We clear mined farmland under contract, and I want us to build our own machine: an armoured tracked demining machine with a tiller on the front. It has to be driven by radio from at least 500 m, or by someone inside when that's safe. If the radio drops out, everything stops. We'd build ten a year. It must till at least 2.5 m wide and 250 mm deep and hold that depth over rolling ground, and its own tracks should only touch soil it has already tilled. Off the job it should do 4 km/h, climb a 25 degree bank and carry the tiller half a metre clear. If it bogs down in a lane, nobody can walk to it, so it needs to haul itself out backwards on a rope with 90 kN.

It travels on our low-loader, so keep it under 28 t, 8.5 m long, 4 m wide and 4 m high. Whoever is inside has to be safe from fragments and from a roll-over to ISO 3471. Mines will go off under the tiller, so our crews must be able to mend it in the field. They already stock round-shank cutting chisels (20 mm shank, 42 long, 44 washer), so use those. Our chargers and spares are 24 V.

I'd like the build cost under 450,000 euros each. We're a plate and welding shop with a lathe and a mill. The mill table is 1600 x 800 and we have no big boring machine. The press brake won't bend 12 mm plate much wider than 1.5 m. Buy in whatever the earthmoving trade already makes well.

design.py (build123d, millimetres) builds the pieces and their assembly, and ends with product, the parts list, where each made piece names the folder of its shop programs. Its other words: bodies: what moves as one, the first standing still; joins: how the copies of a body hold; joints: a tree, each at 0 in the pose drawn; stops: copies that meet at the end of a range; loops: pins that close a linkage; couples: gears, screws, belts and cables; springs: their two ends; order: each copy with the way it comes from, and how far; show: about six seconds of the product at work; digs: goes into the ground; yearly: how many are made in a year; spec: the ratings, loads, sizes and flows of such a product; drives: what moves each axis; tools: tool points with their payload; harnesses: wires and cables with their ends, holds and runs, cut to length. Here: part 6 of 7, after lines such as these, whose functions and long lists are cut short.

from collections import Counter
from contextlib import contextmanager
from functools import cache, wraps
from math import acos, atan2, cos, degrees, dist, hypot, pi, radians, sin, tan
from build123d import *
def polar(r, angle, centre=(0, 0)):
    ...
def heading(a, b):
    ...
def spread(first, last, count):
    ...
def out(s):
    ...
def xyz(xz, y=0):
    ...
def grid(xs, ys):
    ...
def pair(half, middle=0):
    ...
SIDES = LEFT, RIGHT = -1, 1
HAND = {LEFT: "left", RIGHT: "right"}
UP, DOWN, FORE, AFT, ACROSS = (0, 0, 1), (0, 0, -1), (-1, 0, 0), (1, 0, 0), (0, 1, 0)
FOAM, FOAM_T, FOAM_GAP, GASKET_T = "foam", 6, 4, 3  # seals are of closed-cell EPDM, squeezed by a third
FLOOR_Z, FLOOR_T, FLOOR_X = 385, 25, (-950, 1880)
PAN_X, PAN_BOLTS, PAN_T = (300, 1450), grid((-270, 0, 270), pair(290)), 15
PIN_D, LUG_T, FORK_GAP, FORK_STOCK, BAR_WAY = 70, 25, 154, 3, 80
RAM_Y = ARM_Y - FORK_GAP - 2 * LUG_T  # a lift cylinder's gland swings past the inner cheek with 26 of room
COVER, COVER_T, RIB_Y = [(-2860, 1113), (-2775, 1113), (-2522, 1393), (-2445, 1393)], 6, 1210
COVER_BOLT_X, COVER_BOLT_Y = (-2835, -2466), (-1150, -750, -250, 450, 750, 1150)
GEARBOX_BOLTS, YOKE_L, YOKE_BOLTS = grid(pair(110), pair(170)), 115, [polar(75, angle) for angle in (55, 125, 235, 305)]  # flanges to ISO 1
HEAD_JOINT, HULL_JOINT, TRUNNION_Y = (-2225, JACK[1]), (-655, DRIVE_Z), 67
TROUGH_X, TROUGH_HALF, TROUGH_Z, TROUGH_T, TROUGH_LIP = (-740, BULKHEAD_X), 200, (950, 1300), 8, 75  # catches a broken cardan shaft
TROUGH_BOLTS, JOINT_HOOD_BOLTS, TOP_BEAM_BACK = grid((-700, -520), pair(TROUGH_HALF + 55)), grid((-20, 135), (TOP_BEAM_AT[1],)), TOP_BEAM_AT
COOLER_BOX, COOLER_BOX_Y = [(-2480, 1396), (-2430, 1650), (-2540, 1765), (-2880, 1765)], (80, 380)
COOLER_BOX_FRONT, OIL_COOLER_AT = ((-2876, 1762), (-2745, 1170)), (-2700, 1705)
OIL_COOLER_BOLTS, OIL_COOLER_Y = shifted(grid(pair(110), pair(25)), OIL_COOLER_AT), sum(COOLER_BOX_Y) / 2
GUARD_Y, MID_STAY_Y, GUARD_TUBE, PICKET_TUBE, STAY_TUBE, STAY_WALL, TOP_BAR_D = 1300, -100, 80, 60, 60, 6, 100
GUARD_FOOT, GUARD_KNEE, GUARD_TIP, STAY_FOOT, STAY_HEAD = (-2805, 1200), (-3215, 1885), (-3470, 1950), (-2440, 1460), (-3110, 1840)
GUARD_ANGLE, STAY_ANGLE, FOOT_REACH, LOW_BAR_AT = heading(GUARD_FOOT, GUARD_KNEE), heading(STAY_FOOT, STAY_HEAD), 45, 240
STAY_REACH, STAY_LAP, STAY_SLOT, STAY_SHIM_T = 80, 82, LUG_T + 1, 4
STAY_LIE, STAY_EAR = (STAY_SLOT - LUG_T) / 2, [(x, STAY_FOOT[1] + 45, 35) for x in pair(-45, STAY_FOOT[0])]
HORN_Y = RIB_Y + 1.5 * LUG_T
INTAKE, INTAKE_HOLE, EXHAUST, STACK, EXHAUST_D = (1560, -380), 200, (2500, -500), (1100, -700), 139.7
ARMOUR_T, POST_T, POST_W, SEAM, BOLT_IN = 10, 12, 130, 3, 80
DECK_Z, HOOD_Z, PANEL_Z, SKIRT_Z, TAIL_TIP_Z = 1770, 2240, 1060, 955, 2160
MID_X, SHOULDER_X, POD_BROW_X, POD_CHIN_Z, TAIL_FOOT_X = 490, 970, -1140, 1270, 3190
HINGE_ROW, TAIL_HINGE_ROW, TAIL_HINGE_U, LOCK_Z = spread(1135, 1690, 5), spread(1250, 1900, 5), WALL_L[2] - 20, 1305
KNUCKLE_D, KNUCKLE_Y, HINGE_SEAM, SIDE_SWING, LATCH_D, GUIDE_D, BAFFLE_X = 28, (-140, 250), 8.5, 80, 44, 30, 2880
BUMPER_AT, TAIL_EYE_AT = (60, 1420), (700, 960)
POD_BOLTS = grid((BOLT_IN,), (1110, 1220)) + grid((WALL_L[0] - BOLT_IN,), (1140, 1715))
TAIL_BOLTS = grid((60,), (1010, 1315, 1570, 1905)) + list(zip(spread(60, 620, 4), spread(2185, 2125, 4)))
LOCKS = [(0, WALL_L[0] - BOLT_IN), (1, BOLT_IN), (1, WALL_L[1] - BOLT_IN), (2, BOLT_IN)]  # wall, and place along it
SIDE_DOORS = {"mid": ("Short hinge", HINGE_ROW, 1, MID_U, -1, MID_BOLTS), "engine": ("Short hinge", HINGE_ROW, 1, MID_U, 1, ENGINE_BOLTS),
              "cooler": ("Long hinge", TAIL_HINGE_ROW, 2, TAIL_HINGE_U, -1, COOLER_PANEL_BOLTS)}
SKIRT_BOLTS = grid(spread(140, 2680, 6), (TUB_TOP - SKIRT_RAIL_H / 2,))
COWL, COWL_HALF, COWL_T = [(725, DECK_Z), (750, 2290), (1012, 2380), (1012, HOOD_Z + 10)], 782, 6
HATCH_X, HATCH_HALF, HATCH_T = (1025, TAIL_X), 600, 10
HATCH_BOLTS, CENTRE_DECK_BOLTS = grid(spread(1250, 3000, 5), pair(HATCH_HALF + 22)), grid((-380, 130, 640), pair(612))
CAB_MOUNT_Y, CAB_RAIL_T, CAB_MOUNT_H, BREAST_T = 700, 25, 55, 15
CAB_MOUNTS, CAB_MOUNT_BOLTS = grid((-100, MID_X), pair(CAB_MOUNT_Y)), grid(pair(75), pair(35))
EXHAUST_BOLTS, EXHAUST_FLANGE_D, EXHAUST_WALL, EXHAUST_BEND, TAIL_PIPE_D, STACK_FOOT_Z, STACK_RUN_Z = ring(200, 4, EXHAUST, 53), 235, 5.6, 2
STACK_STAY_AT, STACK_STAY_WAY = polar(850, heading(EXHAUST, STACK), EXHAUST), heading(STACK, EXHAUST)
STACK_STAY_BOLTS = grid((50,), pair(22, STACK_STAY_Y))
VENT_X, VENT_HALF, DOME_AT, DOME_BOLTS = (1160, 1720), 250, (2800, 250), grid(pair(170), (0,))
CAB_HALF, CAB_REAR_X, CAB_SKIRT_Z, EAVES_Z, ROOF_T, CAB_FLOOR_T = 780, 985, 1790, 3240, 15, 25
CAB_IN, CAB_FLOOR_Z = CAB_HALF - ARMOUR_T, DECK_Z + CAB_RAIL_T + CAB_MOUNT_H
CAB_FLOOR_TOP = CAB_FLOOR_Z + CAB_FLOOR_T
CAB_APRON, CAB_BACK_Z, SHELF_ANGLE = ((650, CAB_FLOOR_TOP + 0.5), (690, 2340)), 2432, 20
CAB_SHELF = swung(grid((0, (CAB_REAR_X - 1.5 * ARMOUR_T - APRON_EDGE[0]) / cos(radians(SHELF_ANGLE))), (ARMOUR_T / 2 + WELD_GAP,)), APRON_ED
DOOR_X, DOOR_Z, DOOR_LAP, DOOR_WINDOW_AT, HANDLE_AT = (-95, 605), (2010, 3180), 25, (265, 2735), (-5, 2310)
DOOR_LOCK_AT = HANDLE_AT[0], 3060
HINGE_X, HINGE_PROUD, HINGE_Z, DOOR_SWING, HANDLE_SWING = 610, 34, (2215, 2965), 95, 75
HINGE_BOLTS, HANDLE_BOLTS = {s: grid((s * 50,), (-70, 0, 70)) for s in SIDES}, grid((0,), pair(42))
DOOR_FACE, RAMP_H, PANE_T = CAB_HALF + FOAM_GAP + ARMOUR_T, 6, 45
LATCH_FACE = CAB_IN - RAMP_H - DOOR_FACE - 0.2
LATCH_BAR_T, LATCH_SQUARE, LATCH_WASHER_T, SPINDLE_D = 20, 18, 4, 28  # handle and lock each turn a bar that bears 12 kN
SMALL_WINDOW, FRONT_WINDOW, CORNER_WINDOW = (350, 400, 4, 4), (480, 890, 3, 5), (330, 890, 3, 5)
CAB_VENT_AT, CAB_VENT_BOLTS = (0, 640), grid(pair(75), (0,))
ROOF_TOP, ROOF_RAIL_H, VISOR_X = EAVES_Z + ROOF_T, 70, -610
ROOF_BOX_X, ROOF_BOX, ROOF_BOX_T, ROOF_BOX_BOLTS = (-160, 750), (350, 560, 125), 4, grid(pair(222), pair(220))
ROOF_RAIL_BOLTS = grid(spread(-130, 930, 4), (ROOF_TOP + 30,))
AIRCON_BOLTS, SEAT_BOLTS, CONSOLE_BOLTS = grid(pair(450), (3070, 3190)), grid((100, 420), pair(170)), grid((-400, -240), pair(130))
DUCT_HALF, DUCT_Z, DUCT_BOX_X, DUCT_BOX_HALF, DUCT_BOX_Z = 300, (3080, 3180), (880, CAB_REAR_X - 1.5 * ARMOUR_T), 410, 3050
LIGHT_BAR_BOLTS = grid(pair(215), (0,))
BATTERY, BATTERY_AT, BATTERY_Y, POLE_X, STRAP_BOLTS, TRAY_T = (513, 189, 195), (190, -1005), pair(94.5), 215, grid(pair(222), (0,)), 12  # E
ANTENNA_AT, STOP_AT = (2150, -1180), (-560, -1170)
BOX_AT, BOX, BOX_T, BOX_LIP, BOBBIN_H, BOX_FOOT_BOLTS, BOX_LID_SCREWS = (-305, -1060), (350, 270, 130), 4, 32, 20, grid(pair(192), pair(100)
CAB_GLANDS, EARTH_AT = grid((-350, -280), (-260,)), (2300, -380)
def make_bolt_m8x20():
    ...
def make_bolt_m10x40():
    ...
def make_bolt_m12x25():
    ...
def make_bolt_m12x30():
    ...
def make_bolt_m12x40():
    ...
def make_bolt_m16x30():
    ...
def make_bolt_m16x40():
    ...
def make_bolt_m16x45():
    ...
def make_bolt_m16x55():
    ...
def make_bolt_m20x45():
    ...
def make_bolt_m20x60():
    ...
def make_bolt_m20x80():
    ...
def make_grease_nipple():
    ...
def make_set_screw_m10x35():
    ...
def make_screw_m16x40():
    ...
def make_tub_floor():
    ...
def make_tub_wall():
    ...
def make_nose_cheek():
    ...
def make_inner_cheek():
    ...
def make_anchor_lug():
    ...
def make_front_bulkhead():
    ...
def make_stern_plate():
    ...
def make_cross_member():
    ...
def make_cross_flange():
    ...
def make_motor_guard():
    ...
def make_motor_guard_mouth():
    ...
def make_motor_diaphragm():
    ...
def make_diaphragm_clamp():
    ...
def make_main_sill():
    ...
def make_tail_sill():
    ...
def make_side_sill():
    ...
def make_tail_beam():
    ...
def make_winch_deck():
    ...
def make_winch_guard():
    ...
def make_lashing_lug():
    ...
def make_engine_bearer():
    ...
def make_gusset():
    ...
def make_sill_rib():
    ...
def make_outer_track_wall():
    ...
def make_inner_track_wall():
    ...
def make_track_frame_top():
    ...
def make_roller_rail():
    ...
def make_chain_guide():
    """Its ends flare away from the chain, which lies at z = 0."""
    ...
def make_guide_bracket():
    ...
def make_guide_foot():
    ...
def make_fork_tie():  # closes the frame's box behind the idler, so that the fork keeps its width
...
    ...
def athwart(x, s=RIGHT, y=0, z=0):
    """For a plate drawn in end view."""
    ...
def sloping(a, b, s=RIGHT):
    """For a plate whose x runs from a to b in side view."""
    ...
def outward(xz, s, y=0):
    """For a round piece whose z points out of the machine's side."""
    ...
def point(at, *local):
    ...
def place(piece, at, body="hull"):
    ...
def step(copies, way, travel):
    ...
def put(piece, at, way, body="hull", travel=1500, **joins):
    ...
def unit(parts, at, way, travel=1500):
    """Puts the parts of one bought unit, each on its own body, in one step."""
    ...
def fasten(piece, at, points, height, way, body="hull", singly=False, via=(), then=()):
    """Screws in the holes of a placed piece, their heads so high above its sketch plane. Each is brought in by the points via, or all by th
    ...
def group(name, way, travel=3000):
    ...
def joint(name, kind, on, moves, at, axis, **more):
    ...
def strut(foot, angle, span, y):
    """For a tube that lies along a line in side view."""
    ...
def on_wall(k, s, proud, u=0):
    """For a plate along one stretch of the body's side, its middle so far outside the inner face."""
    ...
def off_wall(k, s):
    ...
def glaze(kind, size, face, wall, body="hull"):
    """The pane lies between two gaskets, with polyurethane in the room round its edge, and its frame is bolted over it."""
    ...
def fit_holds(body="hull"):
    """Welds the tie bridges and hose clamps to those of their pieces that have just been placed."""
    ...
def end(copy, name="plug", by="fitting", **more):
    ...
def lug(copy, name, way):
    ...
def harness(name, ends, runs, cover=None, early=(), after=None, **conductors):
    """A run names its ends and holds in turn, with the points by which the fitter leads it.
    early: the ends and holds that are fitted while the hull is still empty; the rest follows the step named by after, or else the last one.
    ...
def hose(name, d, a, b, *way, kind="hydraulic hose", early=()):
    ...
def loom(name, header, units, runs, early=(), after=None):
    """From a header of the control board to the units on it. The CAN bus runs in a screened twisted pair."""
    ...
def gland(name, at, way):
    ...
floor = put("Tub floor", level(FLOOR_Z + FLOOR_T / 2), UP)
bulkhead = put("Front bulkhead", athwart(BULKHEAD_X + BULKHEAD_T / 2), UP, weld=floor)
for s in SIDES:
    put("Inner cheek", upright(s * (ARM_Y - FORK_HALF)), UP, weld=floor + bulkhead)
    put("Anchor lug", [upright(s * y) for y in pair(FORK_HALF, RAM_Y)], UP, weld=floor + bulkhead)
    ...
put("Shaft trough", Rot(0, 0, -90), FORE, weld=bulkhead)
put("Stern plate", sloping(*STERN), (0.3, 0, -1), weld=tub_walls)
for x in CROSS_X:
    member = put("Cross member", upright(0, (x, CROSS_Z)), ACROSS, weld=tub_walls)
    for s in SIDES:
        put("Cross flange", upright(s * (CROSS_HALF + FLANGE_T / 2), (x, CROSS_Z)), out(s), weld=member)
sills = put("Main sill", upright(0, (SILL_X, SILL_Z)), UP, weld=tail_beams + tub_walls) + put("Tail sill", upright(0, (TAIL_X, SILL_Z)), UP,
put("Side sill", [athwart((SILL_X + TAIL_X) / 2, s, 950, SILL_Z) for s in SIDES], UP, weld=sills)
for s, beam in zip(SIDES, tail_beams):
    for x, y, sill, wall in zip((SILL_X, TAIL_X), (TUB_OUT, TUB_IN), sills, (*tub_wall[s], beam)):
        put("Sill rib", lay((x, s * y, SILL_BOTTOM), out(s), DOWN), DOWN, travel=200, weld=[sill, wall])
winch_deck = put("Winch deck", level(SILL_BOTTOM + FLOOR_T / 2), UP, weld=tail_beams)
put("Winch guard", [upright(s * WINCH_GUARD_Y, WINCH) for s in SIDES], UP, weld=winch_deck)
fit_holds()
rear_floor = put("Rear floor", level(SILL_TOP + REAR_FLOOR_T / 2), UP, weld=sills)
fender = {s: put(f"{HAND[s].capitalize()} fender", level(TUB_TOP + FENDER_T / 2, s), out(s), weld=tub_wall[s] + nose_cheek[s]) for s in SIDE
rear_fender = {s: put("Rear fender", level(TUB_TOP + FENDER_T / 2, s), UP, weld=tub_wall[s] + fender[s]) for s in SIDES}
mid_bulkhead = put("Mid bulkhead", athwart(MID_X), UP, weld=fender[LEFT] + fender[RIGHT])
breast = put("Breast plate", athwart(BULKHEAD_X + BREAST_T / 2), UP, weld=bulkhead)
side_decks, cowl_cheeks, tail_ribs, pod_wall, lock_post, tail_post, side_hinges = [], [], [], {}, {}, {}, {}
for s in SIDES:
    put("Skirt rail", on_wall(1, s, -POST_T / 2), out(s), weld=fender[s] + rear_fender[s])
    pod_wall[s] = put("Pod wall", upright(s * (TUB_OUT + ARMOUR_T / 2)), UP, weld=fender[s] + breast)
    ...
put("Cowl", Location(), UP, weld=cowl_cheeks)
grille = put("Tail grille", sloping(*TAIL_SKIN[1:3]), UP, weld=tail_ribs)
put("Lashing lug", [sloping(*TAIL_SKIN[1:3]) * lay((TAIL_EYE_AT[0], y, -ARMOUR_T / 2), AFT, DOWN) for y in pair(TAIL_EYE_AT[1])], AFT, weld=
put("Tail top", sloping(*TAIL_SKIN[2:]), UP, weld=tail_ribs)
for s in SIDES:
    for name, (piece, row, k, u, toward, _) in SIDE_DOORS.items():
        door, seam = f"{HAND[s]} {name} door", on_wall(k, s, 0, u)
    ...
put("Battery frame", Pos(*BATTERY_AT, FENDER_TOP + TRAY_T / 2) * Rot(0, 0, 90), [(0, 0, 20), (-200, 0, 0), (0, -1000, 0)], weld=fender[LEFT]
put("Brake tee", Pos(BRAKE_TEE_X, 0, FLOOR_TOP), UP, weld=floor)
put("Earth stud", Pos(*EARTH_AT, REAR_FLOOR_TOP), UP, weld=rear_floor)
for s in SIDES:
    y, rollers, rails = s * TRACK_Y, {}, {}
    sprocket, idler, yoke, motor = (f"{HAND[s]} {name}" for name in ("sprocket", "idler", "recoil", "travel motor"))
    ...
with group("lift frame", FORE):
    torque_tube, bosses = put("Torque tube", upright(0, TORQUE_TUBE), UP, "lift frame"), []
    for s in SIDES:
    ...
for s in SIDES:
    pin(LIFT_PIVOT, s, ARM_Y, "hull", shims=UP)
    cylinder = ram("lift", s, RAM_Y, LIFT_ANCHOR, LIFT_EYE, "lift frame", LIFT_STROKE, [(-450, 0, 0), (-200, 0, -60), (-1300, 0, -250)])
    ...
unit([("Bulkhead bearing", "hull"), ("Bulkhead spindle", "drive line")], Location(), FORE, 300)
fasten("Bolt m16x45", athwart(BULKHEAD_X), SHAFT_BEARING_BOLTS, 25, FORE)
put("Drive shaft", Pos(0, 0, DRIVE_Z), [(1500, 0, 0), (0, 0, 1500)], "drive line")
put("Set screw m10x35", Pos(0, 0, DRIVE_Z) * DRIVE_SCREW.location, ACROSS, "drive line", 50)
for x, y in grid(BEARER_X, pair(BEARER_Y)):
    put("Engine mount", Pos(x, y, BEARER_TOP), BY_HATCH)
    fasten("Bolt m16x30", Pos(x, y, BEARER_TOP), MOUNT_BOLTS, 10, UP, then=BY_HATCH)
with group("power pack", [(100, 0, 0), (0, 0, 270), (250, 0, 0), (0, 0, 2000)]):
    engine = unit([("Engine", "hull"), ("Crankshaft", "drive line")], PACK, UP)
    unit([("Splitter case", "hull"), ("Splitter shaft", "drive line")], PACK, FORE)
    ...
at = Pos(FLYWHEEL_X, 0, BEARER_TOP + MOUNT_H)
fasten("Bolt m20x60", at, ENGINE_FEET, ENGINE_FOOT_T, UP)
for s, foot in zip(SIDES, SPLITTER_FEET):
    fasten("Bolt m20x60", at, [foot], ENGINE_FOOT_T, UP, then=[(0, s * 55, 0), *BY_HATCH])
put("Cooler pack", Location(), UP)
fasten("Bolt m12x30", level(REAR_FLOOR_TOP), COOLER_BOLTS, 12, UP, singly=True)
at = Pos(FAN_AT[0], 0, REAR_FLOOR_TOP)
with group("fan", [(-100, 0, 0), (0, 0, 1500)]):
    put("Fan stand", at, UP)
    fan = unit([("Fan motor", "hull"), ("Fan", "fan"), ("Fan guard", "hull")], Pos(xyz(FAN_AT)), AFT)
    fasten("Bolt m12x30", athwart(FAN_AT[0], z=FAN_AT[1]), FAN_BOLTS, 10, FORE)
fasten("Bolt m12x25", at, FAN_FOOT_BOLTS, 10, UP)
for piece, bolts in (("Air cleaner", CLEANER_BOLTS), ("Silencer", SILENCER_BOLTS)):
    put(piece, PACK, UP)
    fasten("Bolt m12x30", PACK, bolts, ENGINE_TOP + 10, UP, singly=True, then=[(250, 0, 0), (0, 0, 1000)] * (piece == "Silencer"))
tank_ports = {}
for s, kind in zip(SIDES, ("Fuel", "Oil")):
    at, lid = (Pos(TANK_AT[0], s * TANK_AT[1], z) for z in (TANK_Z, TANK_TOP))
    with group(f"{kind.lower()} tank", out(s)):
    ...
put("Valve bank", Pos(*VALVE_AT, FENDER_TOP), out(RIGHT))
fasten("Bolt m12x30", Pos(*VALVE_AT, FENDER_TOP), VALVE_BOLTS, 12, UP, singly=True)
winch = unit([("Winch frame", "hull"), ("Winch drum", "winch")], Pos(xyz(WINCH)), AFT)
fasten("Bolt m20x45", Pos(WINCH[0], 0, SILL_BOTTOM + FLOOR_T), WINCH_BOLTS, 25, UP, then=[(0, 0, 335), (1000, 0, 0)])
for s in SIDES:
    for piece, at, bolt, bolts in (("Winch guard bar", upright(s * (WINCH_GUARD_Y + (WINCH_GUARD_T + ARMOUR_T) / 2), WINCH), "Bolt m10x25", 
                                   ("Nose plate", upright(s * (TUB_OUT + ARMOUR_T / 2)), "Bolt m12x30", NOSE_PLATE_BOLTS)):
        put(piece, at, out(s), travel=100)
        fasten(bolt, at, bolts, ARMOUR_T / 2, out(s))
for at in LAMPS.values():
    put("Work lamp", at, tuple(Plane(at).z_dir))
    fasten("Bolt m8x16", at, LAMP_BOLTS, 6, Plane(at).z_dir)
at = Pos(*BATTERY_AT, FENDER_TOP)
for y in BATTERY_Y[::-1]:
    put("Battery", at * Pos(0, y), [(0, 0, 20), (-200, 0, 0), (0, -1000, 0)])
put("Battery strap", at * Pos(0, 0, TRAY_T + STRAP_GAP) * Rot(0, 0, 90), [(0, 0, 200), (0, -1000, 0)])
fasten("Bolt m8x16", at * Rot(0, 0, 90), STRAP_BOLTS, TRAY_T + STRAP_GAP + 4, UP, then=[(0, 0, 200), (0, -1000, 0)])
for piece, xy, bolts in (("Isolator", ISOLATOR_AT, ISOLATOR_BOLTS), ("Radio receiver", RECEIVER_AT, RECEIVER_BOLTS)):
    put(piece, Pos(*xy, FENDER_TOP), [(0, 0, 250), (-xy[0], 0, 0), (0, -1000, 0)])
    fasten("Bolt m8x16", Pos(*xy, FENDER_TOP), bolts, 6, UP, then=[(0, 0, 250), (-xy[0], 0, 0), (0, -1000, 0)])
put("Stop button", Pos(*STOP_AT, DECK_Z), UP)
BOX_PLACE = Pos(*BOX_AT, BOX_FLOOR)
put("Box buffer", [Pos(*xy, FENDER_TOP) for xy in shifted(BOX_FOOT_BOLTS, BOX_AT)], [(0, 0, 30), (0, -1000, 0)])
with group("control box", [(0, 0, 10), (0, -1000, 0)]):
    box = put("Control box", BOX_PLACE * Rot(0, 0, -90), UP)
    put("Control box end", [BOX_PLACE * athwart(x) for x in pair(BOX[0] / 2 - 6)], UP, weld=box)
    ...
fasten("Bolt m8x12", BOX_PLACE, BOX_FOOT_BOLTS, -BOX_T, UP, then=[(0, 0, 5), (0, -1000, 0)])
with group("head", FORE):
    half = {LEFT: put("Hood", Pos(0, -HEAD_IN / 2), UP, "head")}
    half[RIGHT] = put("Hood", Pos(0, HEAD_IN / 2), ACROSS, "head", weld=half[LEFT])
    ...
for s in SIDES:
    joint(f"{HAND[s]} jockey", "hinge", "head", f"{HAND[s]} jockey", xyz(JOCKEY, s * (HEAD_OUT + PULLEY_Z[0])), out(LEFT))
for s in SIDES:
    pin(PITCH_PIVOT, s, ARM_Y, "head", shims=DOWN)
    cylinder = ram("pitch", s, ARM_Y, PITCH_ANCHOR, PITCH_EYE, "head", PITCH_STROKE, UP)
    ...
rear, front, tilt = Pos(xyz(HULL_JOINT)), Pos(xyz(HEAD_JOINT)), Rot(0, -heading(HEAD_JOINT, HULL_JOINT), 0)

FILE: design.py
parts = [("Cardan flange", rear, "drive line"), ("Cardan cross", rear * tilt, "rear cross"), ("Cardan tube", rear * tilt, "cardan tube"), ("Cardan inner guard", rear * tilt, "cardan tube"),
         ("Cardan slider", front * tilt, "cardan slider"), ("Cardan outer guard", front * tilt, "cardan slider"), ("Cardan cross", front * tilt, "front cross"),
         ("Cardan flange", front * Rot(0, 0, 180), "bevel input")]
step([place(*part)[0] for part in parts], UP, 1500)
for (x, z), way, body in ((HULL_JOINT, FORE, "drive line"), (HEAD_JOINT, AFT, "bevel input")):
    for s in SIDES:
        fasten("Bolt m14x35", athwart(x - way[0] * YOKE_L, z=z), [p for p in YOKE_BOLTS if p[0] * s > 0], 16, way, body, then=[(0, s * 100, 0), (0, 0, 1500)])
at = level(TROUGH_Z[1] + TROUGH_T / 2)
put("Trough lid", at, UP)
fasten("Bolt m10x16", at, TROUGH_BOLTS, TROUGH_T / 2, UP)
joint("rear cross", "hinge", "drive line", "rear cross", rear.position, ACROSS)
joint("cardan tube", "hinge", "rear cross", "cardan tube", rear.position, point(tilt, *UP))
joint("cardan slider", "slide", "cardan tube", "cardan slider", rear.position, point(tilt, *FORE), range=[-160, 260])
joint("front cross", "hinge", "cardan slider", "front cross", front.position, point(tilt, *UP))
LOOPS += [{"between": ["front cross", "bevel input"], "at": xyz(HEAD_JOINT, s * TRUNNION_Y), "axis": ACROSS} for s in SIDES]

# Covers and push guard of the head, which go on once its loom is laid
HEAD_OPEN = STEPS[-1][-1]["put"][-1]
at = athwart(TOP_BEAM_BACK + COVER_T / 2)
with group("joint hood", [(150, 0, 0), (0, 0, 1000)]):
    joint_hood = put("Joint hood", Rot(0, 0, -90), UP, "head")
    put("Joint hood tab", at, FORE, "head", weld=joint_hood)
fasten("Bolt m10x16", at, JOINT_HOOD_BOLTS, COVER_T / 2, AFT, "head")
with group("shaft cover", UP):
    cover = put("Shaft cover", Location(), UP, "head")
    cheek = put("Cooler box cheek", upright(COOLER_BOX_Y[0] - COVER_T / 2), UP, "head", weld=cover)
    put("Cooler box roof", Location(), UP, "head", weld=cheek)
    put("Cooler box front", sloping(*COOLER_BOX_FRONT), FORE, "head", weld=cheek)
    put("Gear oil cooler", Location(), out(RIGHT), "head")
    fasten("Bolt m10x20", upright(COOLER_BOX_Y[0]), OIL_COOLER_BOLTS, COVER_T, out(LEFT), "head")
put("Cooler box cheek", upright(COOLER_BOX_Y[1] + COVER_T / 2), out(RIGHT), "head", 100)
fasten("Bolt m10x20", upright(COOLER_BOX_Y[1]), OIL_COOLER_BOLTS, COVER_T, out(RIGHT), "head")
for x, (_, z) in zip(COVER_BOLT_X, COVER[1:3]):
    fasten("Bolt m10x16", level(z), grid((x,), COVER_BOLT_Y), COVER_T / 2, UP, "head")
mid_angle = heading(STAY_FOOT, GUARD_KNEE)
with group("guard", FORE):
    top_bar, uprights = put("Guard top bar", upright(0, GUARD_KNEE), UP, "head"), []
    for s in SIDES:
        horn = put("Guard horn", upright(s * HORN_Y, GUARD_KNEE), out(s), "head", weld=top_bar)
        stay = put("Guard stay", strut(STAY_FOOT, STAY_ANGLE, STAY_SPAN, s * (HORN_Y + STAY_LIE)), xyz(polar(-1, STAY_ANGLE)), "head", 200, weld=horn)
        put("Guard foot", upright(s * HORN_Y, STAY_FOOT, STAY_ANGLE), xyz(polar(-1, STAY_ANGLE)), "head", 200, weld=stay)
        uprights += put("Guard upright", strut(GUARD_FOOT, GUARD_ANGLE, UPRIGHT_SPAN, s * GUARD_Y), out(s), "head", weld=horn)
        put("Guard foot", upright(s * HORN_Y, GUARD_FOOT, GUARD_ANGLE), out(-s), "head", 200, weld=uprights[-1:])
    pickets = put("Guard picket", [strut(GUARD_FOOT, GUARD_ANGLE, PICKET_SPAN, y) for y in spread(-GUARD_Y, GUARD_Y, 5)[1:-1]], xyz(polar(-1, GUARD_ANGLE)), "head", 200, weld=top_bar)
    put("Guard low bar", upright(0, polar(LOW_BAR_AT, GUARD_ANGLE, GUARD_FOOT), GUARD_ANGLE), xyz(polar(1, GUARD_ANGLE + 90)), "head", weld=uprights + pickets)
    stay = put("Guard mid stay", strut(STAY_FOOT, mid_angle, MID_STAY_SPAN, MID_STAY_Y + STAY_LIE), xyz(polar(-1, mid_angle)), "head", 200, weld=top_bar)
    put("Guard foot", upright(MID_STAY_Y, STAY_FOOT, mid_angle), xyz(polar(-1, mid_angle)), "head", 200, weld=stay)
for s in SIDES:
    fasten("Bolt m24x50", upright(s * HORN_Y), [GUARD_FOOT], LUG_T / 2, out(s), "head", then=[(0, s * 85, 0), (0, 0, 900)])
for s, y in ((LEFT, HORN_Y), (RIGHT, HORN_Y), (LEFT, -MID_STAY_Y)):
    at = outward(STAY_FOOT, s, y)
    put("Washer m24", at * Pos(0, 0, LUG_T / 2), UP, "head", 100)
    fasten("Bolt m24x110", at, [(0, 0)], 1.5 * LUG_T + STAY_SHIM_T, out(s), "head")
    put("Nut m24", aim(point(at, 0, 0, -1.5 * LUG_T), out(-s)), out(-s), "head", 40)

# Hoses. Each travel pump and its motor form a closed loop of 260 l/min, whose charge oil goes back through both cases to the tank.
# The left gear pump feeds the valve bank and the right one the fan and the cooler, with 65 l/min each
VALVES, oil_ports = "Valve bank-1", [end(copy, "nipple") for copy in tank_ports[RIGHT]]
for k, s in enumerate(SIDES, 1):
    pump, motor = f"Travel pump-{k}", f"Travel motor-{k}"
    hose(f"{HAND[s]} travel a", 36, end(pump, "a"), end(motor, "a"), (965, s * 345, 790), (1200, s * 410, 545), early=["b"])
    hose(f"{HAND[s]} travel b", 36, end(pump, "b"), end(motor, "b"), (895, s * 365, 790), (1150, s * 480, 540), early=["b"])
    hose(f"{HAND[s]} brake", 14, end("Brake tee-1", HAND[s]), end(motor, "brake", after=motor), (1150, s * 200, 430), (1400, s * 290, 430), (1600, s * 400, 500 - s * 45), early=["a", "b"])
    hose(f"{HAND[s]} motor drain", 20, end(pump, "flush"), end(motor, "drain"), (1060, s * 320, 860), (1400, s * 280, 650), (1630, s * 370, 520 + s * 50), early=["b"])
hose("brake feed", 14, end(VALVES, "brakes"), end("Brake tee-1", "in"), (95, 560, 1110), (220, 500, 880), "brake", (820, 250, 720), (1060, 20, 620))
hose("clutch feed", 14, end(VALVES, "clutch"), end("Clutch case-1", "oil"), (130, 560, 1190), (480, 260, 950), (860, 30, 800))
for lane, u in zip("ab", (0, 36)):
    hose(f"right pitch {lane}", 20, end(VALVES, f"right pitch {lane}"), end("Pitch barrel-2", lane), (-160, 590 - u, 1140 + u), f"right window {lane}", (-790, 511 - u, 1300))
    hose(f"left pitch {lane}", 20, end(VALVES, f"left pitch {lane}"), end("Pitch barrel-1", lane), (-10, 540 - u, 1100 + u), (-150 + u, 220, 690), f"pitch crossing {lane}",
         (-230 + u, -270 - u, 720), (-260 + u, -420 - u, 1060), f"left window {lane}", (-790, -455 - u, 1300))
    hose(f"right lift {lane}", 20, end(VALVES, f"right lift {lane}"), end("Lift barrel-2", lane), (-70, 540 - u, 1100 + u), (-230, 350 - u, 850), (-440, RAM_Y + 28 - u, 770))
    hose(f"left lift {lane}", 20, end(VALVES, f"left lift {lane}"), end("Lift barrel-1", lane), (-35, 540 - u, 1100 + u), (-240 + u, 220, 690), f"lift crossing {lane}",
         (-280 + u, -150 - u, 650), (-320 + u, -240 - u, 760), (-440, -RAM_Y + 28 - u, 780))
    hose(f"winch {lane}", 20, end(VALVES, f"winch {lane}"), end("Winch frame-1", lane), (170, 570 - u, 1110 + u), (350, 500, 1000 + u),
         *[f"winch {k} {lane}" for k in range(1, 6)], (3220, 580 + u, 990))
hose("right charge", 44, oil_ports[0], end("Travel pump-2", "top suction"), (735, 410, 1370), kind="suction hose")
hose("left charge", 44, oil_ports[1], end("Travel pump-1", "suction"), (640, 350, 1240), (680, 20, 1240), kind="suction hose")
hose("fan suction", 44, oil_ports[2], end("Service pump-2", "suction"), (650, 420, 1330), (620, 250, 1375), kind="suction hose")
hose("service suction", 44, oil_ports[3], end("Service pump-1", "suction"), (600, 400, 1430), (540, 180, 1425), (590, -50, 1400), kind="suction hose")
hose("right pump drain", 28, end("Travel pump-2", "drain"), oil_ports[4], (830, 420, 1415))
hose("left pump drain", 28, end("Travel pump-1", "drain"), oil_ports[5], (850, -310, 1510), (920, 0, 1600), (960, 330, 1520))
hose("service pressure", 28, end("Service pump-1", "pressure"), end(VALVES, "pressure"), (500, -40, 1520), (240, 420, 1350))
hose("service return", 28, end(VALVES, "return"), end("Oil filter-1", "front"), (260, 945, 1520), (490, 930, 1620))
hose("fan pressure", 28, end("Service pump-2", "pressure"), end("Fan motor-1", "a"), (660, 290, 1520), (800, 530, 1590), "tank 1 a", "tank 2 a", (2210, 560, 1590), (2260, 150, 1550))
hose("fan return", 28, end("Fan motor-1", "b"), end("Cooler pack-1", "oil in"), (2275, 30, 1400), (2340, 220, 1230), (2540, 370, 1030))
hose("cooler return", 28, end("Cooler pack-1", "oil out"), end("Oil filter-1", "rear"), (2520, 650, 1980), (2250, 800, 1700), "tank 2 b", "tank 1 b")
hose("top hose", 56, end("Engine-1", "hot"), end("Cooler pack-1", "hot"), (2430, -270, 1460), (2490, -295, 1730), (2560, -320, 2010), kind="coolant hose")
hose("bottom hose", 56, end("Engine-1", "cold"), end("Cooler pack-1", "cold"), kind="coolant hose")
for lane, port, x in zip("ab", tank_ports[LEFT], pair(25, -2655)):
    hose(f"gear oil {lane}", 14, end("Gear oil cooler-1", lane, after="@shaft cover"), end("Bevel case-1", lane, after=HEAD_OPEN), (x, 265, 1255))
    hose(f"fuel {lane}", 14, end(port, "nipple"), end("Engine-1", f"fuel {lane}"), kind="fuel hose")

# Supply rails
#   BATTERY    two 12 V batteries in series and the engine's 80 A alternator, behind the isolator; the starter takes 600 A for seconds, through 70 mm2
#   CAB        40 A fuse, 30 A drawn: air conditioner and light bars, switched and fused again in the console; cab supply and roof loom
#   GND        battery minus, by 70 mm2 to the isolator's bus bar and on to engine and hull; board and cab return to that bus bar
#   +24V_IN    20 A fuse at the isolator; D1 and D2 hold a load dump under 59 V, and converters, switches and capacitors bear 72 V or more (board supply)
#   +24V       F1 (3 A), 1 A drawn: converter U1, console, radio and stop chains (CAN, cab loom)
#   +24V_SAFE  F2 (7.5 A) and relays K1 and K2 in series, 4.7 A drawn: pump solenoids (Q15 to Q18, rear loom), engine enable (CAN, rear loom),
#              lift, pitch and winch spools (CAN), brake release (Q13) and rotor clutch (Q14), all in the valve bank (front loom)
#   +24V_COOLER  F3 (7.5 A), 4.2 A drawn: the fan of the gear oil cooler, switched by its own thermostat (front loom)
#   +24V_LAMPS   F4 (5 A), 3.4 A drawn: work lamps (Q11 and Q12, front loom)
#   +5V        converter U1, 0.6 A: controller, CAN driver and multiplexers; it doesn't leave the board
#   +5V_SENSORS  F5 (2 A) and converter U4, 0.6 A, then a resettable fuse for each sensor: stroke transducers and rotor pickup (front loom),
#              travel pickups and tank senders (rear loom)
# Q11 to Q18 switch the plus side and limit their current, so a wire chafed to the hull turns its coil off. The controller reads each output back,
# and drops the relays if one is live unbidden. It warns cab and radio of low fuel and of low or hot oil, and stops the engine before the oil tank is empty.
# The coils of K1 and K2 hang on two chains through the console's stop button, the receiver and the hull's stop button. When either opens,
# the pumps centre, the spring brakes close, the clutch lets go and the engine stops. Turned to "cab", the console's key bridges the receiver's contacts
# (A1 to A2, B1 to B2) and no button. The relays are force-guided and hold themselves in: they pull in again only on a restart, and only if both had opened.
harness("Battery link", {"a": lug("Battery-2", "plus", FORE), "b": lug("Battery-1", "minus", FORE)}, [["a", (330, BATTERY_AT[1], 1290), "b"]], wires=[["MIDDLE", "a.1", "b.1", "70 mm2 flex red", 80]])
harness("Battery lead", {"a": lug("Battery-1", "plus", ACROSS), "b": lug("Isolator-1", "in", AFT)}, [["a", (440, -745, 1240), "b"]], wires=[["PLUS", "a.1", "b.1", "70 mm2 flex red", 80]])
harness("Battery return", {"a": lug("Battery-2", "minus", FORE), "b": lug("Isolator-1", "earth in", out(LEFT))}, [["a", (230, -1100, 1295), (160, -860, 1290), "b"]],
        wires=[["GND", "a.1", "b.1", "70 mm2 flex black", 80]])
harness("Starter cables", {"minus": lug("Isolator-1", "earth out", ACROSS), "plus": lug("Isolator-1", "out", ACROSS), **{k: lug("Engine-1", k, out(LEFT)) for k in ("starter", "earth")}},
        [["minus", (260, -565, 1140), "power 1", "power 2", "power 3", "starter"], ["plus", (315, -590, 1150), "power 1"], ["power 3", (1650, -530, 1100), "earth"]],
        wires=[["BATTERY", "plus.1", "starter.1", "70 mm2 flex red", 80], ["GND", "minus.1", "earth.1", "70 mm2 flex black", 80]])
harness("Earth strap", {"a": lug("Engine-1", "bond", AFT), "b": lug("Earth stud-1", "stud", FORE)}, [["a", "b"]], wires=[["GND", "a.1", "b.1", "70 mm2 flex black", 40]])
loom("Board supply", "J1", {"fuses": end("Isolator-1", by="Deutsch 4")}, [[(-150, -740, 1150), "fuses"]])
loom("Front loom", "J3", {"valves": end(VALVES, by="Deutsch 6"), "left lamp": end("Work lamp-1", by="Deutsch 2"), "right lamp": end("Work lamp-2", by="Deutsch 2"),
                          "rotor": end("Bevel case-1", by="M12 3"), "lift": end("Lift barrel-1", by="M12 3"), "pitch": end("Pitch barrel-1", by="M12 3"),
                          "cooler": end("Gear oil cooler-1", by="Deutsch 2", after="@shaft cover")},
     [["front fork", (-370, -540, 1200), "nose 1", "nose 2", "nose 3", (-1270, -500, 1010), "arm 1", "arm 2", (-1980, -300, 680), (-2130, -240, 470), "hood", "left beam", "rotor"],
      ["hood", (-2215, -120, 760), (-2210, 150, 830), "right beam", (-2335, 260, 1150), "top beam", (-2600, 215, 1270), (-2675, 210, 1360), "cooler"],
      ["nose 1", (-790, -520, 1305), "pitch"], ["front fork", (-360, -520, 1080), "bulkhead", (-380, -340, 820), (-480, -RAM_Y - 41, 790), "lift"],
      ["front fork", (-370, -630, 1250), "left pod 1", "left pod 2", "left lamp"],
      ["front fork", (-340, -570, 1300), "breast 1", "breast 2", "breast 3", (-380, 580, 1290), "right fork", "valves"],
      ["right fork", (-400, 780, 1250), "right pod 1", "right pod 2", "right lamp"]], early=["nose 1", "nose 2", "nose 3"], after=HEAD_OPEN)
loom("Rear loom", "J4", {"engine": end("Engine-1", by="Deutsch 4"), "left pump": end("Travel pump-1", by="Deutsch 3"), "right pump": end("Travel pump-2", by="Deutsch 3"),
                         "left motor": end("Travel motor-1", by="M12 3"), "right motor": end("Travel motor-2", by="M12 3"),
                         "fuel": end("Fuel sender-1", by="M12 3"), "oil": end("Oil sender-1", by="M12 4")},
     [["rear fender", (-200, -530, 1070), "wall 1", "wall 2", "wall 3", "wall 4", "wall 5", "engine"], ["wall 2", (700, -510, 740), "beam 1", "beam 2", "beam 3", "right pump"],
      ["beam 1", "left pump"], ["beam 1", (900, -340, 640), (1050, -450, 560), "left floor", "left motor"], ["beam 3", (900, 400, 640), (1050, 450, 560), "right floor", "right motor"],
      ["rear fender", (-235, -590, 1200), (-220, -730, 1500), "bearer 1", "bearer 2", (420, -840, 1630), (545, -850, 1660), "lintel 1", "lintel 2", "lintel 3", "lintel 4",
       (560, 960, 1705), (630, 1090, 1620), "oil tank", "oil"], ["bearer 2", (MID_X, -900, 1600), (620, -1080, 1595), "fuel tank", "fuel"]],
     early=["wall 3", "wall 4", "wall 5", "left floor", "left motor", "right floor", "right motor", "lintel 1", "lintel 2", "lintel 3", "lintel 4"])

# Centre deck
at = level(DECK_Z + HATCH_T / 2)
centre_deck = put("Centre deck", at, UP)
fasten("Bolt m10x20", at, CENTRE_DECK_BOLTS, HATCH_T / 2, UP)
put("Cable bush", [Pos(*xy, DECK_Z + HATCH_T) for xy in CAB_GLANDS], UP, press=centre_deck)

# Hatch and stack
at, hatch_top = level(HOOD_Z + HATCH_T / 2), HOOD_Z + HATCH_T
with group("hatch", UP, 400):
    hatch = put("Engine hatch", at, UP)
    put("Vent hood", Pos(0, VENT_HALF - 200, hatch_top), UP, weld=hatch)
    put("Filler guard", Pos(*DOME_AT, hatch_top), UP)
    fasten("Bolt m10x16", Pos(*DOME_AT, hatch_top), DOME_BOLTS, COWL_T, UP)
fasten("Bolt m10x20", at, HATCH_BOLTS, HATCH_T / 2, UP)
put("Intake boot", Pos(*INTAKE, hatch_top), UP, travel=400, press=hatch)
with group("stack", [(0, 0, 50), (0, -1500, 0)]):
    stack = put("Exhaust stack", Location(), UP)
    put("Stack spout", Location(), UP, weld=stack)
    put("Stack flange", Pos(*EXHAUST, hatch_top + ARMOUR_T / 2), DOWN, weld=stack)
    at = Pos(*STACK_STAY_AT, hatch_top) * Rot(0, 0, STACK_STAY_WAY)
    put("Stack stay", at, out(RIGHT), weld=stack)
fasten("Bolt m10x16", at, STACK_STAY_BOLTS, COWL_T, UP)
fasten("Bolt m10x20", level(hatch_top), EXHAUST_BOLTS, ARMOUR_T, UP, singly=True)
put("Precleaner", Pos(*INTAKE, 2520), UP, travel=100, clamp=["Air cleaner-1"])

# Cab
for xy in CAB_MOUNTS:
    put("Cab isolator", Pos(*xy, DECK_Z + CAB_RAIL_T), UP)
    fasten("Bolt m16x40", Pos(*xy, DECK_Z + CAB_RAIL_T), CAB_MOUNT_BOLTS, 16, UP)
CAB_FLOOR = Pos(0, 0, CAB_FLOOR_TOP)
with group("cab", UP):
    cab_floor = put("Cab floor", level(CAB_FLOOR_Z + CAB_FLOOR_T / 2), UP)
    screens, cab_front = list(zip(("Corner", "Front", "Corner"), (CORNER_WINDOW, FRONT_WINDOW, CORNER_WINDOW), screen_planes())), []
    for kind, _, face in screens:
        cab_front += put(f"{kind} wall", face.location, FORE, weld=cab_floor + cab_front[-1:])
    apron = put("Cab apron", sloping(*CAB_APRON), UP, weld=cab_floor)
    apron += put("Cab shelf", sloping(*CAB_SHELF), UP, weld=apron)
    cab_back = put("Cab back", Location(), AFT, weld=apron[1:])
    duct_box = put("Duct sill", level(DUCT_BOX_Z - ARMOUR_T / 2), UP, weld=cab_back)
    duct_box += put("Duct web", upright(0), UP, weld=cab_back + duct_box)
    baffle = put("Duct baffle", athwart(DUCT_BOX_X[0] - ARMOUR_T / 2), UP, weld=duct_box)
    cab_side = {s: put("Cab side", upright(s * (CAB_IN + ARMOUR_T / 2)), out(s), weld=cab_floor + [cab_front[1 + s]] + apron + cab_back) for s in SIDES}
    for s in SIDES:
        put("Latch ramp", [lay((DOOR_X[0] + 10, s * CAB_IN, z), way, out(-s)) for z, way in ((HANDLE_AT[1], UP), (DOOR_LOCK_AT[1], DOWN))], out(-s), travel=60, weld=cab_side[s])
    fit_holds()
    with group("roof", UP):
        roof = put("Front roof", level(EAVES_Z + ROOF_T / 2), UP, weld=cab_front + cab_side[LEFT] + cab_side[RIGHT])
        roof += put("Rear roof", level(EAVES_Z + ROOF_T / 2), UP, weld=roof + cab_back + baffle + cab_side[LEFT] + cab_side[RIGHT])
        put("Roof rail", [upright(y) for y in pair(CAB_IN - POST_T / 2)], UP, weld=roof)
        fit_holds()
    for k, xy in enumerate(CAB_GLANDS, 1):
        gland(f"cab gland {k}", CAB_FLOOR * Pos(*xy), [(0, 0, 300), (550, 0, 0), (0, -1500, 0)])
    put("Console", CAB_FLOOR, [(0, 0, 250), (550, 0, 0), (0, -1500, 0)])
    put("Seat", CAB_FLOOR, [(0, 0, 185), (-55, 0, 0), (0, -1500, 0)])
    for s in SIDES:
        fasten("Bolt m12x30", CAB_FLOOR, [p for p in SEAT_BOLTS + CONSOLE_BOLTS if p[1] * s > 0], 12, UP, via=[(250, s * 450, 1950), (250, s * 500, 2300), (250, s * 2000, 2300)])
    for screen, wall in zip(screens, cab_front):
        glaze(*screen, [wall])
        at = screen[2].location * Pos(*CAB_VENT_AT)
        put("Cab vent", at, tuple(screen[2].z_dir), travel=100)
        fasten("Bolt m8x16", at, CAB_VENT_BOLTS, 6, screen[2].z_dir)
    glaze("Small", SMALL_WINDOW, REAR_WINDOW, cab_back)
    put("Air conditioner", Location(), AFT)
    for s in SIDES:
        fasten("Bolt m12x25", AIRCON_FACE.location, [p for p in AIRCON_BOLTS if p[0] * s > 0], ARMOUR_T, FORE, via=[(300, s * 500, 3080), (300, s * 1500, 3080)])
    for at in light_bars():
        put("Light bar", at, UP)
        fasten("Bolt m8x16", at, LIGHT_BAR_BOLTS, 6, UP)
    bars = {f"bar {k}": end(f"Light bar-{k}", by="Deutsch 2") for k in (1, 2, 3)}
    harness("Roof loom", {"lights": end("Console-1", "lights", "Deutsch 6"), "supply": end("Console-1", "aircon", "SB50"), "aircon": end("Air conditioner-1", by="SB50"), **bars},
            [["supply", "cab 1", (-200, 660, 1930), "cab 2", "cab 3", "cab 4", "roof 1", (-50, 450, 3200), "roof 4", (760, 500, 3170), (900, 500, 3130), "aircon"], ["lights", "cab 1"], ["roof 1", (-230, 500, 3130), "bar 3"],
             ["roof 1", "roof 2", (-420, 60, 3130), "bar 2"], ["roof 2", "roof 3", (-320, -480, 3130), "bar 1"]], "braid",
            wires=[["AIRCON", "supply.1", "aircon.1", "6 mm2 flex red", 25], ["GND", "supply.2", "aircon.2", "6 mm2 flex black", 25],
                   *[[net, f"lights.{2 * k + n}", f"{bar}.{n}", f"0.75 mm2 flex {colour}", 1.5] for k, bar in enumerate(bars) for n, net, colour in ((1, "BARS", "red"), (2, "GND", "black"))]])
    put("Front roof shield", Rot(0, 0, -90), UP)
    put("Rear roof shield", Rot(0, 0, -90), UP)
    for s in SIDES:
        fasten("Bolt m12x20", upright(s * CAB_IN), ROOF_RAIL_BOLTS, COWL_T, out(s))
    for k, x in enumerate(ROOF_BOX_X, 1):
        at = Pos(x, 0, ROOF_TOP + ROOF_RAIL_H + COWL_T)
        with group(f"roof box {k}", UP):
            box = put("Roof box", at, UP)
            put("Roof box end", [at * upright(y) for y in pair(ROOF_BOX[1] / 2 - 8)], DOWN, weld=box)
        fasten("Bolt m6x10", at, ROOF_BOX_BOLTS, 4, UP)
for s in SIDES:
    fasten("Bolt m20x60", CAB_FLOOR, [p for p in CAB_MOUNTS if p[1] * s > 0], 0, UP, via=[(250, s * 700, 2300), (250, s * 2000, 2300)])
    door, latch, lock, way = f"{HAND[s]} door", f"{HAND[s]} latch", f"{HAND[s]} lock", out(s)
    at = outward(HANDLE_AT, s, DOOR_FACE)
    with group(door, [(0, s * 0.1, 0), (40, 0, 0), (0, s * 1500, 0)]):
        leaf = put("Cab door", upright(s * (DOOR_FACE - ARMOUR_T / 2)), way, door)
        barrel = unit([("Lock housing", door), ("Lock spindle", lock)], outward(DOOR_LOCK_AT, s, DOOR_FACE), way)
        JOINS.append([barrel[0], *leaf, "weld"])
        put("Latch heel", [outward(xz, s, DOOR_FACE - ARMOUR_T - LATCH_BAR_T / 2) for xz in (HANDLE_AT, DOOR_LOCK_AT)], out(-s), door, 100, weld=leaf)
        seal = put("Door seal", upright(s * (CAB_HALF + FOAM_GAP - FOAM_T / 2)), out(-s), door, glue=leaf)
        glaze("Small", SMALL_WINDOW, Plane(outward(DOOR_WINDOW_AT, s, DOOR_FACE)), leaf, door)
        handle = unit([("Handle rose", door), (f"{HAND[s].capitalize()} door handle", latch)], at, way)
        fasten("Bolt m10x20", at, HANDLE_BOLTS, 10, way, door)
        for xz, body, back in ((HANDLE_AT, latch, DOWN), (DOOR_LOCK_AT, lock, UP)):  # the grips point at each other
            at = outward(xz, s, DOOR_FACE + LATCH_FACE - LATCH_BAR_T)
            put("Latch bar", lay(point(at, 0, 0, LATCH_BAR_T / 2), AFT, back), out(-s), body, 50)
            put("Washer m10", at * Pos(0, 0, -LATCH_WASHER_T), out(-s), body, 50)
            fasten("Bolt m10x30", at, [(0, 0)], LATCH_WASHER_T, out(-s), body)
    for z in HINGE_Z:
        at = outward((HINGE_X, z), s, CAB_HALF)
        hinge = unit([("Fixed hinge leaf", "hull"), ("Door hinge leaf", door)], at, way)
        fasten("Bolt m10x30", at, HINGE_BOLTS[RIGHT], 20, way)
        fasten("Bolt m10x20", at, HINGE_BOLTS[LEFT], 24, way, door)
    joint(door, "hinge", "hull", door, (HINGE_X, s * (CAB_HALF + HINGE_PROUD), HINGE_Z[0]), (0, 0, -s), range=[0, DOOR_SWING], after={latch: HANDLE_SWING, lock: HANDLE_SWING}, holds_by=hinge)
    joint(latch, "hinge", door, latch, xyz(HANDLE_AT, s * CAB_HALF), ACROSS, range=[0, HANDLE_SWING], holds_by=handle)
    joint(lock, "hinge", door, lock, xyz(DOOR_LOCK_AT, s * CAB_HALF), out(LEFT), range=[0, HANDLE_SWING], holds_by=barrel)
    STOPS.append({"joint": door, "at": 0, "between": seal + cab_side[s]})

# Cab wiring
loom("Cab loom", "J2", {"console": end("Console-1", by="Deutsch 12", fitted_in_place=True), "radio": end("Radio receiver-1", by="Deutsch 8"), "stop": end("Stop button-1", by="M12 4")},
     [["cab fork", (-400, -680, 1200), (-400, -560, 1440), "riser", (-370, -300, 1680), (*CAB_GLANDS[0], DECK_Z), "cab gland 1", "console"],
      ["cab fork", (-450, -720, 1110), "radio"], ["cab fork", (-450, -740, 1200), (-540, -1050, 1500), "stop"]])
harness("Cab supply", {"a": end("Isolator-1", "cab", "SB50"), "b": end("Console-1", "supply", "SB50", fitted_in_place=True)},
        [["a", (60, -480, 1250), (-220, -300, 1600), (*CAB_GLANDS[1], DECK_Z), "cab gland 2", "b"]], "braid",
        wires=[["CAB", "a.1", "b.1", "10 mm2 flex red", 30], ["GND", "a.2", "b.2", "10 mm2 flex black", 30]])

put("Antenna", Pos(*ANTENNA_AT, HOOD_Z), UP)
harness("Aerial lead", {"a": end("Radio receiver-1", "aerial", "SMA"), "b": end("Antenna-1", by="SMA")},
        [["a", (-910, -890, 1220), (-850, -900, 1620), "aerial 1", "aerial 2", "aerial 3", (MID_X, -960, 1660), (850, -1120, 2000), "aerial 4", "aerial 5", "aerial 6", (2090, ANTENNA_AT[1], 2110), "b"]],
        cables=[{"kind": "low-loss coax 240", "d": 6, "from": "a", "to": "b"}])
for piece, points, z in (("Control box gasket", [(0, 0)], 1.5), ("Spacer m4", BOX_LID_SCREWS, 0), ("Control box lid", [(0, 0)], 3)):
    put(piece, [BOX_PLACE * Pos(*xy, BOX[2] + z) for xy in points], [(0, 0, 10), (0, -1000, 0)])
fasten("Screw m4x8", BOX_PLACE, BOX_LID_SCREWS, BOX[2] + 4, UP, then=[(0, -1000, 0)])

# Side armour: three bolted plates and three service doors a side
for s in SIDES:
    for piece, k, bolts in (("Skirt", 1, SKIRT_BOLTS), ("Pod panel", 0, POD_BOLTS), ("Tail panel", 3, TAIL_BOLTS)):
        at = on_wall(k, s, ARMOUR_T / 2)
        put(piece, at, off_wall(k, s), travel=300)
        fasten("Bolt m12x25", at, bolts, ARMOUR_T / 2, off_wall(k, s))
    put("Tail bumper", aim(point(on_wall(3, s, ARMOUR_T), *BUMPER_AT), off_wall(3, s)), off_wall(3, s), travel=40)
    for (name, (_, _, _, _, toward, bolts)), (k, u) in zip(SIDE_DOORS.items(), LOCKS[1:]):
        door, latch, at, way = f"{HAND[s]} {name} door", f"{HAND[s]} {name} latch", on_wall(k, s, ARMOUR_T / 2), off_wall(k, s)
        guides = [p for p in bolts if p[0] == u]
        with group(door, way, 300):
            leaf = put(f"{name.capitalize()} panel", at, way, door)
            put("Door guide", [aim(point(on_wall(k, s, 0), *p), -Vector(way)) for p in guides], tuple(-Vector(way)), door)
            fasten("Bolt m12x25", at, guides, ARMOUR_T / 2, way, door)
        fasten("Bolt m12x25", at, [p for p in bolts if p not in guides], ARMOUR_T / 2, way, door)
        at = aim(point(on_wall(k, s, ARMOUR_T), u, LOCK_Z), way, Plane(at).x_dir)
        lock = place("Latch housing", at, door) + place("Latch cam", at, latch)
        STEPS[-1].append({"put": lock, "turn": {"at": at.position, "axis": way, "angle": 90}, "from": way, "travel": 60})
        JOINS.append([lock[0], *leaf, "weld"])  # it is welded in before painting, and turned open while the door is hung
        hinge, pivot = side_hinges[door]
        joint(door, "hinge", "hull", door, pivot, (0, 0, s * toward), range=[0, SIDE_SWING], after={latch: 90}, holds_by=hinge)
        joint(latch, "hinge", door, latch, at.position, way, range=[0, 90], holds_by=lock)
        STOPS.append({"joint": door, "at": 0, "between": leaf + lock_post[s, name]})
    put("Panel lock", aim(point(on_wall(0, s, ARMOUR_T), LOCKS[0][1], LOCK_Z), off_wall(0, s)), off_wall(0, s), travel=40)

# Belly pans
for x in PAN_X:
    at = level(FLOOR_Z - PAN_T / 2, x=x)
    put("Belly pan", at, DOWN, travel=300)
    fasten("Bolt m16x35", at, PAN_BOLTS, PAN_T / 2, DOWN)

if __name__ == "__main__":
    assembly = Compound(children=[
        *[at * make_tub_floor() for at in PLACES["Tub floor"]],  # Tub floor
        *[at * make_front_bulkhead() for at in PLACES["Front bulkhead"]],  # Front bulkhead
        *[at * make_inner_cheek() for at in PLACES["Inner cheek"]],  # Inner cheek
        *[at * make_anchor_lug() for at in PLACES["Anchor lug"]],  # Anchor lug
        *[at * make_tub_wall() for at in PLACES["Tub wall"]],  # Tub wall
        *[at * make_nose_cheek() for at in PLACES["Nose cheek"]],  # Nose cheek
        *[at * make_motor_guard() for at in PLACES["Motor guard"]],  # Motor guard
        *[at * make_motor_guard_mouth() for at in PLACES["Motor guard mouth"]],  # Motor guard mouth
        *[at * make_engine_bearer() for at in PLACES["Engine bearer"]],  # Engine bearer
        *[at * make_gusset() for at in PLACES["Gusset"]],  # Gusset
        *[at * make_sill_rib() for at in PLACES["Sill rib"]],  # Sill rib
        *[at * make_tail_beam() for at in PLACES["Tail beam"]],  # Tail beam
        *[at * make_shaft_trough() for at in PLACES["Shaft trough"]],  # Shaft trough
        *[at * make_stern_plate() for at in PLACES["Stern plate"]],  # Stern plate
        *[at * make_cross_member() for at in PLACES["Cross member"]],  # Cross member
        *[at * make_cross_flange() for at in PLACES["Cross flange"]],  # Cross flange
        *[at * make_main_sill() for at in PLACES["Main sill"]],  # Main sill
        *[at * make_tail_sill() for at in PLACES["Tail sill"]],  # Tail sill
        *[at * make_side_sill() for at in PLACES["Side sill"]],  # Side sill
        *[at * make_winch_deck() for at in PLACES["Winch deck"]],  # Winch deck
        *[at * make_winch_guard() for at in PLACES["Winch guard"]],  # Winch guard
        *[at * make_tie_bridge() for at in PLACES["Tie bridge"]],  # Tie bridge
        *[at * make_hose_clamp_20() for at in PLACES["Hose clamp 20"]],  # Hose clamp 20
        *[at * make_rear_floor() for at in PLACES["Rear floor"]],  # Rear floor
        *[at * make_left_fender() for at in PLACES["Left fender"]],  # Left fender
        *[at * make_right_fender() for at in PLACES["Right fender"]],  # Right fender
        *[at * make_rear_fender() for at in PLACES["Rear fender"]],  # Rear fender
        *[at * make_mid_bulkhead() for at in PLACES["Mid bulkhead"]],  # Mid bulkhead
        *[at * make_breast_plate() for at in PLACES["Breast plate"]],  # Breast plate
        *[at * make_skirt_rail() for at in PLACES["Skirt rail"]],  # Skirt rail
        *[at * make_pod_wall() for at in PLACES["Pod wall"]],  # Pod wall
        *[at * make_pod_nose() for at in PLACES["Pod nose"]],  # Pod nose
        *[at * make_pod_bumper() for at in PLACES["Pod bumper"]],  # Pod bumper
        *[at * make_nose_post() for at in PLACES["Nose post"]],  # Nose post
        *[at * make_deck_post() for at in PLACES["Deck post"]],  # Deck post
        *[at * make_engine_post() for at in PLACES["Engine post"]],  # Engine post
        *[at * make_cooler_post() for at in PLACES["Cooler post"]],  # Cooler post
        *[at * make_pod_post() for at in PLACES["Pod post"]],  # Pod post
        *[at * make_cab_knee() for at in PLACES["Cab knee"]],  # Cab knee
        *[at * make_cab_bearer() for at in PLACES["Cab bearer"]],  # Cab bearer
        *[at * make_tail_post() for at in PLACES["Tail post"]],  # Tail post
        *[at * make_rear_bulkhead() for at in PLACES["Rear bulkhead"]],  # Rear bulkhead
        *[at * make_cooler_baffle() for at in PLACES["Cooler baffle"]],  # Cooler baffle
        *[at * make_left_pod_deck() for at in PLACES["Left pod deck"]],  # Left pod deck
        *[at * make_cab_rail() for at in PLACES["Cab rail"]],  # Cab rail
        *[at * make_pod_slope() for at in PLACES["Pod slope"]],  # Pod slope
        *[at * make_lamp_hood() for at in PLACES["Lamp hood"]],  # Lamp hood
        *[at * make_left_side_deck() for at in PLACES["Left side deck"]],  # Left side deck
        *[at * make_cowl_cheek() for at in PLACES["Cowl cheek"]],  # Cowl cheek
        *[at * make_shoulder_plate() for at in PLACES["Shoulder plate"]],  # Shoulder plate
        *[at * make_tail_rib() for at in PLACES["Tail rib"]],  # Tail rib
        *[at * make_right_pod_deck() for at in PLACES["Right pod deck"]],  # Right pod deck
        *[at * make_right_side_deck() for at in PLACES["Right side deck"]],  # Right side deck
        *[at * make_cowl() for at in PLACES["Cowl"]],  # Cowl
        *[at * make_tail_grille() for at in PLACES["Tail grille"]],  # Tail grille
        *[at * make_lashing_lug() for at in PLACES["Lashing lug"]],  # Lashing lug
        *[at * make_tail_top() for at in PLACES["Tail top"]],  # Tail top
        *[at * make_short_hinge() for at in PLACES["Short hinge"]],  # Short hinge
        *[at * make_short_hinge_leaf() for at in PLACES["Short hinge leaf"]],  # Short hinge leaf
        *[at * make_long_hinge() for at in PLACES["Long hinge"]],  # Long hinge
        *[at * make_long_hinge_leaf() for at in PLACES["Long hinge leaf"]],  # Long hinge leaf
        *[at * make_battery_frame() for at in PLACES["Battery frame"]],  # Battery frame
        *[at * make_brake_tee() for at in PLACES["Brake tee"]],  # Brake tee
        *[at * make_earth_stud() for at in PLACES["Earth stud"]],  # Earth stud
        *[at * make_track_frame_top() for at in PLACES["Track frame top"]],  # Track frame top
        *[at * make_inner_track_wall() for at in PLACES["Inner track wall"]],  # Inner track wall
        *[at * make_track_bulkhead() for at in PLACES["Track bulkhead"]],  # Track bulkhead
        *[at * make_outer_track_wall() for at in PLACES["Outer track wall"]],  # Outer track wall
        *[at * make_roller_rail() for at in PLACES["Roller rail"]],  # Roller rail
        *[at * make_chain_guide() for at in PLACES["Chain guide"]],  # Chain guide
        *[at * make_guide_bracket() for at in PLACES["Guide bracket"]],  # Guide bracket
        *[at * make_guide_foot() for at in PLACES["Guide foot"]],  # Guide foot
        *[at * make_idler_rail() for at in PLACES["Idler rail"]],  # Idler rail
        *[at * make_fork_tie() for at in PLACES["Fork tie"]],  # Fork tie
        *[at * make_drive_plate() for at in PLACES["Drive plate"]],  # Drive plate
        *[at * make_upper_drive_flange() for at in PLACES["Upper drive flange"]],  # Upper drive flange
        *[at * make_lower_drive_flange() for at in PLACES["Lower drive flange"]],  # Lower drive flange
        *[at * make_idler_yoke() for at in PLACES["Idler yoke"]],  # Idler yoke
        *[at * make_idler_wheel() for at in PLACES["Idler wheel"]],  # Idler wheel
        *[at * make_track_adjuster() for at in PLACES["Track adjuster"]],  # Track adjuster
        *[at * make_recoil_seat() for at in PLACES["Recoil seat"]],  # Recoil seat
        *[at * make_recoil_spring() for at in PLACES["Recoil spring"]],  # Recoil spring
        *[at * make_bolt_m16x45() for at in PLACES["Bolt m16x45"]],  # Bolt m16x45
        *[at * make_bolt_m16x55() for at in PLACES["Bolt m16x55"]],  # Bolt m16x55
        *[at * make_final_drive_pinion() for at in PLACES["Final drive pinion"]],  # Final drive pinion
        *[at * make_final_drive_drum() for at in PLACES["Final drive drum"]],  # Final drive drum
        *[at * make_final_drive_spindle() for at in PLACES["Final drive spindle"]],  # Final drive spindle
        *[at * make_bolt_m20x80() for at in PLACES["Bolt m20x80"]],  # Bolt m20x80
        *[at * make_travel_motor() for at in PLACES["Travel motor"]],  # Travel motor
        *[at * make_travel_motor_shaft() for at in PLACES["Travel motor shaft"]],  # Travel motor shaft
        *[at * make_screw_m16x40() for at in PLACES["Screw m16x40"]],  # Screw m16x40
        *[at * make_sprocket() for at in PLACES["Sprocket"]],  # Sprocket
        *[at * make_bolt_m20x60() for at in PLACES["Bolt m20x60"]],  # Bolt m20x60
        *[at * make_roller_shaft() for at in PLACES["Roller shaft"]],  # Roller shaft
        *[at * make_roller_shell() for at in PLACES["Roller shell"]],  # Roller shell
        *[at * make_carrier_stand() for at in PLACES["Carrier stand"]],  # Carrier stand
        *[at * make_carrier_shell() for at in PLACES["Carrier shell"]],  # Carrier shell
        *[at * make_motor_diaphragm() for at in PLACES["Motor diaphragm"]],  # Motor diaphragm
        *[at * make_diaphragm_clamp() for at in PLACES["Diaphragm clamp"]],  # Diaphragm clamp
        *[at * make_bolt_m8x20() for at in PLACES["Bolt m8x20"]],  # Bolt m8x20
        *[at * make_bolt_m16x40() for at in PLACES["Bolt m16x40"]],  # Bolt m16x40
        *[at * make_bolt_m20x45() for at in PLACES["Bolt m20x45"]],  # Bolt m20x45
        *[at * make_track() for at in PLACES["Track"]],  # Track
        *[at * make_torque_tube() for at in PLACES["Torque tube"]],  # Torque tube
        *[at * make_ram_lug() for at in PLACES["Ram lug"]],  # Ram lug
        *[at * make_arm_plate() for at in PLACES["Arm plate"]],  # Arm plate
        *[at * make_arm_strap() for at in PLACES["Arm strap"]],  # Arm strap
        *[at * make_arm_boss() for at in PLACES["Arm boss"]],  # Arm boss
        *[at * make_pivot_bush() for at in PLACES["Pivot bush"]],  # Pivot bush
        *[at * make_grease_nipple() for at in PLACES["Grease nipple"]],  # Grease nipple
        *[at * make_pivot_shim() for at in PLACES["Pivot shim"]],  # Pivot shim
        *[at * make_pivot_pin() for at in PLACES["Pivot pin"]],  # Pivot pin
        *[at * make_pin_keeper() for at in PLACES["Pin keeper"]],  # Pin keeper
        *[at * make_bolt_m12x30() for at in PLACES["Bolt m12x30"]],  # Bolt m12x30
        *[at * make_lift_barrel() for at in PLACES["Lift barrel"]],  # Lift barrel
        *[at * make_lift_rod() for at in PLACES["Lift rod"]],  # Lift rod
        *[at * make_bulkhead_bearing() for at in PLACES["Bulkhead bearing"]],  # Bulkhead bearing
        *[at * make_bulkhead_spindle() for at in PLACES["Bulkhead spindle"]],  # Bulkhead spindle
        *[at * make_drive_shaft() for at in PLACES["Drive shaft"]],  # Drive shaft
        *[at * make_set_screw_m10x35() for at in PLACES["Set screw m10x35"]],  # Set screw m10x35
        *[at * make_engine_mount() for at in PLACES["Engine mount"]],  # Engine mount
        *[at * make_bolt_m16x30() for at in PLACES["Bolt m16x30"]],  # Bolt m16x30
        *[at * make_engine() for at in PLACES["Engine"]],  # Engine
        *[at * make_crankshaft() for at in PLACES["Crankshaft"]],  # Crankshaft
        *[at * make_splitter_case() for at in PLACES["Splitter case"]],  # Splitter case
        *[at * make_splitter_shaft() for at in PLACES["Splitter shaft"]],  # Splitter shaft
        *[at * make_bolt_m10x40() for at in PLACES["Bolt m10x40"]],  # Bolt m10x40
        *[at * make_clutch_case() for at in PLACES["Clutch case"]],  # Clutch case
        *[at * make_clutch_pack() for at in PLACES["Clutch pack"]],  # Clutch pack
        *[at * make_bolt_m12x40() for at in PLACES["Bolt m12x40"]],  # Bolt m12x40
        *[at * make_travel_pump() for at in PLACES["Travel pump"]],  # Travel pump
        *[at * make_service_pump() for at in PLACES["Service pump"]],  # Service pump
        *[at * make_cooler_pack() for at in PLACES["Cooler pack"]],  # Cooler pack
        *[at * make_fan_stand() for at in PLACES["Fan stand"]],  # Fan stand
        *[at * make_fan_motor() for at in PLACES["Fan motor"]],  # Fan motor
        *[at * make_fan() for at in PLACES["Fan"]],  # Fan
        *[at * make_fan_guard() for at in PLACES["Fan guard"]],  # Fan guard
        *[at * make_bolt_m12x25() for at in PLACES["Bolt m12x25"]],  # Bolt m12x25
        *[at * make_air_cleaner() for at in PLACES["Air cleaner"]],  # Air cleaner
        *[at * make_silencer() for at in PLACES["Silencer"]],  # Silencer
        *[at * make_fuel_tank_trough() for at in PLACES["Fuel tank trough"]],  # Fuel tank trough
        *[at * make_tank_baffle() for at in PLACES["Tank baffle"]],  # Tank baffle
        *[at * make_tank_end() for at in PLACES["Tank end"]],  # Tank end
        *[at * make_fuel_tank_top() for at in PLACES["Fuel tank top"]],  # Fuel tank top
        *[at * make_tank_foot() for at in PLACES["Tank foot"]],  # Tank foot
        *[at * make_tank_filler() for at in PLACES["Tank filler"]],  # Tank filler
        *[at * make_level_gauge() for at in PLACES["Level gauge"]],  # Level gauge
        *[at * make_tank_drain() for at in PLACES["Tank drain"]],  # Tank drain
        *[at * make_fuel_port() for at in PLACES["Fuel port"]],  # Fuel port
        *[at * make_sender_boss() for at in PLACES["Sender boss"]],  # Sender boss
        *[at * make_fuel_sender() for at in PLACES["Fuel sender"]],  # Fuel sender
        *[at * make_oil_tank_trough() for at in PLACES["Oil tank trough"]],  # Oil tank trough
        *[at * make_long_dip_pipe() for at in PLACES["Long dip pipe"]],  # Long dip pipe
